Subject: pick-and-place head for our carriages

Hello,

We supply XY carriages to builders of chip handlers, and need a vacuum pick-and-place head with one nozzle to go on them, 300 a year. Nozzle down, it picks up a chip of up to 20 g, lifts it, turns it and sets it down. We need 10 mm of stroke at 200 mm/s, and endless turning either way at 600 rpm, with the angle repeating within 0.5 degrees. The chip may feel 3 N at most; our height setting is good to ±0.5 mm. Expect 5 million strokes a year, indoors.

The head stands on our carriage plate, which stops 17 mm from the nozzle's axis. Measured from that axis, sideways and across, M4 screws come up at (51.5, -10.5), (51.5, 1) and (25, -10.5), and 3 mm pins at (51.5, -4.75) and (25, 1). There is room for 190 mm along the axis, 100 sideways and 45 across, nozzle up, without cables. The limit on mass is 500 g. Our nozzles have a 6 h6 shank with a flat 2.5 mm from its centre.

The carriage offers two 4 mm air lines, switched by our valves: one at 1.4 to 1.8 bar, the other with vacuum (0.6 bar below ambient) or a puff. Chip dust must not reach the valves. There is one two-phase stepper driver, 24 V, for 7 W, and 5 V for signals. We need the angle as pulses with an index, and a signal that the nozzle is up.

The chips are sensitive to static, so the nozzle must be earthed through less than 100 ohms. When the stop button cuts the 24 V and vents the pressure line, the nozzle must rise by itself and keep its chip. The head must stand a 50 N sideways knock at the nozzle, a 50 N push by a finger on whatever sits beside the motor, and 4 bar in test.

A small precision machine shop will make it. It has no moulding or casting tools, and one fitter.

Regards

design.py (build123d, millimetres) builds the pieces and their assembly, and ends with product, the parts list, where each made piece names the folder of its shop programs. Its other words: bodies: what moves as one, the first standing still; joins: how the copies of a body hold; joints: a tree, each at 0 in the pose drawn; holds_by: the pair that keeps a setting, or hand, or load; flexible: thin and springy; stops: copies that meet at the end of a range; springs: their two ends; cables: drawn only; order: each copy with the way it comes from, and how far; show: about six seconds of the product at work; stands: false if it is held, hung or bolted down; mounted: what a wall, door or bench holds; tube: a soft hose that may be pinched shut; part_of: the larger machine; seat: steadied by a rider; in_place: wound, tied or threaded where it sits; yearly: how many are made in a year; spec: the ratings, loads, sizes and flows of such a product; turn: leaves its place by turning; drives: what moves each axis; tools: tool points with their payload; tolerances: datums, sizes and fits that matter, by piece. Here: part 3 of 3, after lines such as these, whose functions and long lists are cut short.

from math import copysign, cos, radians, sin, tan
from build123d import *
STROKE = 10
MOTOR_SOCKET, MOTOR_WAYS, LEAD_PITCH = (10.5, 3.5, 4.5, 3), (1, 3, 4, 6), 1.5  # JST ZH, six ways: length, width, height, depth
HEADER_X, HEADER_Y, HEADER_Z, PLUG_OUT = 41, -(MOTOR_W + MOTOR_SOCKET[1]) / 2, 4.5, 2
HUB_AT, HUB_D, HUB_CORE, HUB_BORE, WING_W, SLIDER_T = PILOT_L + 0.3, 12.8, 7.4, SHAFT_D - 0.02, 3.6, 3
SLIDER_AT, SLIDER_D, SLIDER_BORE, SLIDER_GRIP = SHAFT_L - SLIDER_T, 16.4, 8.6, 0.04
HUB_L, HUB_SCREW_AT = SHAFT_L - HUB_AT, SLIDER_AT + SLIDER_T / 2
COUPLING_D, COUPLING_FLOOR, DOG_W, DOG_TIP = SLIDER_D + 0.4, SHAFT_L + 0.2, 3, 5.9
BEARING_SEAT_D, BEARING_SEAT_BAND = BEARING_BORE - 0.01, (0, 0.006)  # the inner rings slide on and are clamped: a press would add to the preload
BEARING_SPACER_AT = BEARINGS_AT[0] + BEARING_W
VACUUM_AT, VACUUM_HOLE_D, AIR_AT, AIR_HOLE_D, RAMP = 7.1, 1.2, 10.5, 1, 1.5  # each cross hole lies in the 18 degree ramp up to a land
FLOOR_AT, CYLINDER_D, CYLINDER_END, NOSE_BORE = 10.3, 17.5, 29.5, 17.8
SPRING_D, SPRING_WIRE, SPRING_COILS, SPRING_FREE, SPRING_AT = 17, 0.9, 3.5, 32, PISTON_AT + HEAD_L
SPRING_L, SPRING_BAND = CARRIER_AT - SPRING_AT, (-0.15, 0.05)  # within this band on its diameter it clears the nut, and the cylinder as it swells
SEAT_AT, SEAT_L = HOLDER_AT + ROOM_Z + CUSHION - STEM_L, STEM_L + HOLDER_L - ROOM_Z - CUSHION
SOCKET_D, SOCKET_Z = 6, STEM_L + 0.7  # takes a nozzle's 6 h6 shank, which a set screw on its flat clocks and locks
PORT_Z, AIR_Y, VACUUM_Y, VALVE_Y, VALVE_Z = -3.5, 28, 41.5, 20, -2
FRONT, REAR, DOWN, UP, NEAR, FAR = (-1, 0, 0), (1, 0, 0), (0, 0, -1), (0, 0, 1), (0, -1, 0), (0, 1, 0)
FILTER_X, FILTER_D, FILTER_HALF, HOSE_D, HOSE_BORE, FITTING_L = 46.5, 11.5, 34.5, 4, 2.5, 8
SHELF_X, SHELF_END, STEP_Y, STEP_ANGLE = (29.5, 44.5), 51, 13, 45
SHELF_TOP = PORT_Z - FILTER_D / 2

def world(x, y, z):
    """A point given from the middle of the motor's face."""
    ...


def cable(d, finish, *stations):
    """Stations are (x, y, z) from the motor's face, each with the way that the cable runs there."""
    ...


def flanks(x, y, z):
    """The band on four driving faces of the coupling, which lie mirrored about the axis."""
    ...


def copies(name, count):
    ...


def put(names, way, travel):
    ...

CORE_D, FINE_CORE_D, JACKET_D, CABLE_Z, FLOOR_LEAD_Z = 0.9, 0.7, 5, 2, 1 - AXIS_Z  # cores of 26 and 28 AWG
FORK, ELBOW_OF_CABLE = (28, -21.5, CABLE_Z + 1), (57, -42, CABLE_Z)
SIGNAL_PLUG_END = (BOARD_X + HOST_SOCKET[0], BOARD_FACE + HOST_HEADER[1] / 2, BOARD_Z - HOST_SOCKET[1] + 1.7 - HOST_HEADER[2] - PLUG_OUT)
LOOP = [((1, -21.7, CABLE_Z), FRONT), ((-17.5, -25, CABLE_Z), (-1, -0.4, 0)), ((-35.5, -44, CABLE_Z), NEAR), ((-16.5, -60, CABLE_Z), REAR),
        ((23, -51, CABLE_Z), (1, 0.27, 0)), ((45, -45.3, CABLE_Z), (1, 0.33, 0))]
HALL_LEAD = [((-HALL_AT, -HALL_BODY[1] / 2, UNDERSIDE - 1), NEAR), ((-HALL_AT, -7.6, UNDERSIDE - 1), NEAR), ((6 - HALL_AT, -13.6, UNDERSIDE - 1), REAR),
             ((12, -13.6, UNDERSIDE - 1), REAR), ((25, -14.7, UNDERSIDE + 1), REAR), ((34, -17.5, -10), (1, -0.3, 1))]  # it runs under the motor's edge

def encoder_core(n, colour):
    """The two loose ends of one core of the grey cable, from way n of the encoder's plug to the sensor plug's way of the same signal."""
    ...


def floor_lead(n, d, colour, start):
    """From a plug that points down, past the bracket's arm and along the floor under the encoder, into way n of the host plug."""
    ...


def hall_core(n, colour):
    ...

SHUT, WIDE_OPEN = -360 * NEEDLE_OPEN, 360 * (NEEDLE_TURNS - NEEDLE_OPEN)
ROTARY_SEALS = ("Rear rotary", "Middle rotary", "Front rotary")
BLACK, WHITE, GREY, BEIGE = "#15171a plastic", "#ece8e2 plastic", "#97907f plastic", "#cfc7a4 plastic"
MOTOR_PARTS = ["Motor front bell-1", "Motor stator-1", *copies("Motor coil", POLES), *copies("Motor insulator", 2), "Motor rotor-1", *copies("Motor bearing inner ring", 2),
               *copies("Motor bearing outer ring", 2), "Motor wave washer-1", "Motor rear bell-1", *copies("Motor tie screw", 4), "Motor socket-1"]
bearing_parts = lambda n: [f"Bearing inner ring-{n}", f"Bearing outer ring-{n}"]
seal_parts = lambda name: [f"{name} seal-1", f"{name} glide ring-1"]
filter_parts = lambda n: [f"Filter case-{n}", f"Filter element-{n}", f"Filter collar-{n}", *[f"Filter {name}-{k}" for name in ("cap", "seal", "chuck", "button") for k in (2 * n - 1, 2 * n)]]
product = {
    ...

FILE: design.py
    # Rails, both from the host through the host plug:
    #   24 V, from its chopper driver, set to 0.5 A a phase: four leads to the motor plug (26 AWG, contacts 1 A).
    #   5 V, 0.1 A: two of the six leads (28 AWG) to the signal board. The other four bring back A, B, index and "spindle up".
    # Encoder: 5 V, ground, A, B and index through the grey cable to the board's sensor socket.
    # Hall switch: 5 V, ground and output through its black lead to the same socket.
    # There is no brake or fan. The host's stop button cuts the 24 V and vents the air line, so that the spring lifts the spindle; vacuum stays on.
    # The grey cable has a heat-shrink boot at each end; on the host its loop is tied to the carriage.
    # Earth: nozzle seat, cushion spring, spindle, piston, return spring, nut carrier, sleeve, inner spacer, brush, housing, earth screw.
    "cables": [
        cable(JACKET_D, GREY, *LOOP),
        cable(JACKET_D + 0.4, BLACK, (LOOP[0][0], REAR), ((17, -21.7, CABLE_Z + 0.5), REAR)),
        cable(3.4, BLACK, ((17, -21.7, CABLE_Z + 0.5), REAR), (FORK, REAR)),
        cable(JACKET_D + 0.2, BLACK, LOOP[-1], ((61.5, -42, CABLE_Z), REAR)),
        *[end for n, colour in enumerate(("white plastic", "yellow plastic", "#a9b840 plastic", "yellow plastic", "black plastic")) for end in encoder_core(n, colour)],
        cable(1.8, BLACK, *HALL_LEAD),
        *[hall_core(n, colour) for n, colour in enumerate(("#a9b840 plastic", "black plastic", "#a9b840 plastic"))],
        *[floor_lead(n, CORE_D, colour, (HEADER_X + LEAD_PITCH * (MOTOR_WAYS[n] - 3.5), HEADER_Y, HEADER_Z - MOTOR_SOCKET[2] - PLUG_OUT))
          for n, colour in enumerate(("red plastic", "blue plastic", "green plastic", "black plastic"))],
        *[floor_lead(4 + n, FINE_CORE_D, "black plastic", (SIGNAL_PLUG_END[0] + n - 2.5, *SIGNAL_PLUG_END[1:])) for n in range(6)],
    ],
    "order": [
        {"put": ["Housing-1"]},
        *[put(seal_parts(name), FRONT, 30) for name in ROTARY_SEALS],  # each is folded into its groove and rounded with a mandrel
        put(copies("Passage plug", 2), FAR, 10), put("Sealing washer-1", FRONT, 5), put("Rib screw-1", FRONT, 10),
        put(["Throttle body-1", "Throttle needle-1", "Throttle seal-1"], REAR, 25),
        put(["Barb-1", "Earth washer-1"], REAR, 10), put("Earth screw-1", REAR, 10), put("Elbow-1", UP, 10),
        put(["Push-in fitting-1", "Release ring-1"], REAR, 15), put(["Push-in fitting-2", "Release ring-2"], REAR, 15),
        {"group": "cylinder", "steps": [
            {"put": ["Drive sleeve-1"]}, put("Vacuum tube-1", FRONT, 40), put("Rear bumper-1", FRONT, 40),
            put(bearing_parts(1), FRONT, 35), put(["Inner spacer-1", "Outer spacer-1"], FRONT, 30), put(bearing_parts(2), FRONT, 25)]},
        put("@cylinder", FRONT, 45), put("Retaining ring-1", FRONT, 20), put(["Brush holder-1", "Earth brush-1"], NEAR, 10), put("Lock nut-1", FRONT, 20),  # tightened before the outer rings' bond cures
        {"group": "motor", "steps": [
            {"put": MOTOR_PARTS}, put("Coupling hub-1", FRONT, 10), put("Hub set screw-1", DOWN, 10), put("Coupling slider-1", FRONT, 10),
            put("Encoder mount-1", REAR, 20), put("Encoder base-1", REAR, 20), put(copies("Encoder base screw", 2), REAR, 15),
            put("Code wheel-1", REAR, 15), put("Wheel set screw-1", FAR, 15), put("Encoder reader-1", NEAR, 25), put("Encoder cover-1", REAR, 20), put(copies("Encoder cover screw", 2), REAR, 20)]},
        put("@motor", REAR, 20), put(copies("Motor screw", 4), FRONT, 35),
        {"group": "piston", "steps": [{"put": ["Piston-1"]}, put(seal_parts("Piston"), REAR, 10), put("Front bumper-1", FRONT, 10)]},
        {"group": "spindle", "steps": [
            {"put": ["Spindle-1", "Spline nut-1"]}, put("Nut carrier-1", FRONT, 50), put("Return spring-1", REAR, 25), put("@piston", REAR, 15),
            put(seal_parts("Tube"), REAR, 10), put("Piston magnet-1", REAR, 10)]},
        put("@spindle", FRONT, 40), put("Key pin-1", DOWN, 10),  # the carrier is pressed home by its bare flange while the pin goes in
        put("Ribbed ring-1", FRONT, 55), put("Cushion spring-1", FRONT, 30),
        {"group": "seat", "steps": [{"put": ["Nozzle seat-1"]}, put("Nozzle seal-1", FRONT, 10), put("Nozzle set screw-1", DOWN, 10)]},
        {"group": "holder", "steps": [{"put": ["Nozzle holder-1"]}, put("@seat", FRONT, 30), put("Guide pin-1", FAR, 10)]},
        put("@holder", FRONT, 20), put("Set screw-1", DOWN, 10),
        put("Hall switch-1", DOWN, 10),  # it is slid until it switches with the spindle 0.5 out on its way up, and bonded there
        put("Motor plug-1", DOWN, 10), put("Encoder plug-1", NEAR, 10),
        put(copies("Stub tube", 2), REAR, 15), put(filter_parts(1), REAR, 40), put(filter_parts(2), REAR, 40),
        put("Bracket-1", DOWN, 25), put(copies("Bracket screw", 2), DOWN, 10),
        *[{"put": [tie], "in_place": "tied"} for tie in copies("Cable tie", 2)], put("Blue tube-1", REAR, 10),
        {"group": "board", "steps": [
            {"put": ["Signal board-1"]}, put(["Sensor socket-1", "Signal socket-1"], FAR, 10), put("Sensor plug-1", FAR, 10), put("Signal plug-1", DOWN, 10)]},
        put("Board spacer-1", NEAR, 10), put("@board", NEAR, 20), put(copies("Board screw", 2), NEAR, 10),
        put("Host plug-1", REAR, 10),
    ],
    "show": [
        {"move": {"stroke": STROKE}, "seconds": 0.7}, {"move": {"stroke": 0}, "seconds": 0.7}, {"move": {"turn": 270}, "seconds": 1.5},
        {"move": {"stroke": STROKE}, "seconds": 0.7}, {"move": {"stroke": 0}, "seconds": 0.7}, {"move": {"turn": 0}, "seconds": 1.5},
    ],
    "tolerances": {
        "Drive sleeve": {"features": [{"at": [BEARING_SEAT_D / 2, 0, BEARING_SPACER_AT], "size": list(BEARING_SEAT_BAND)}, *flanks(DOG_W / 2, DOG_TIP + 1, HUB_SCREW_AT)]},
        "Coupling hub": {"features": flanks(HUB_D / 2 - 1, WING_W / 2, HUB_L / 2)},
        "Coupling slider": {"features": [*flanks(HUB_D / 2 - 1, (WING_W - SLIDER_GRIP) / 2, SLIDER_T / 2), *flanks((DOG_W - SLIDER_GRIP) / 2, DOG_TIP + 1, SLIDER_T / 2)]},
        "Return spring": {"features": [{"at": [SPRING_D / 2, 0, SPRING_L / 2], "size": list(SPRING_BAND)}]},
    },
    "spec": {
        "grams": 400,
        "size": [169, 90, None], "volts": 24, "watts": 7,
        "loads": [{"on": "Nozzle holder-1", "newtons": 28, "way": list(REAR)}, {"joint": "turn", "newton_metres": 0.075}, {"in": "Drive sleeve-1", "bar": 4},  # its test pressure
                  {"on": "Nozzle holder-1", "newtons": 50, "way": list(FAR)}, {"on": "Bracket-1", "newtons": 50, "way": list(DOWN), "at": world(sum(SHELF_X) / 2, VACUUM_Y, SHELF_TOP)}],  # and a knock, and a finger
        "flows": [
            {"of": "air", "bar": -0.6, "in": world(-SEAT_AT - SOCKET_Z - 1, 0, 0), "out": world(FILTER_X + FILTER_HALF - 2, VACUUM_Y, PORT_Z), "bore": 1.2},
            {"of": "air", "bar": 1.8, "in": world(FILTER_X + FILTER_HALF - 2, AIR_Y, PORT_Z), "out": world(-AIR_AT, 0, CYLINDER_D / 2 - 0.35), "bore": 0.6,
             "open": {"throttle": WIDE_OPEN}, "shut": {"throttle": SHUT}},
        ],
    },
}
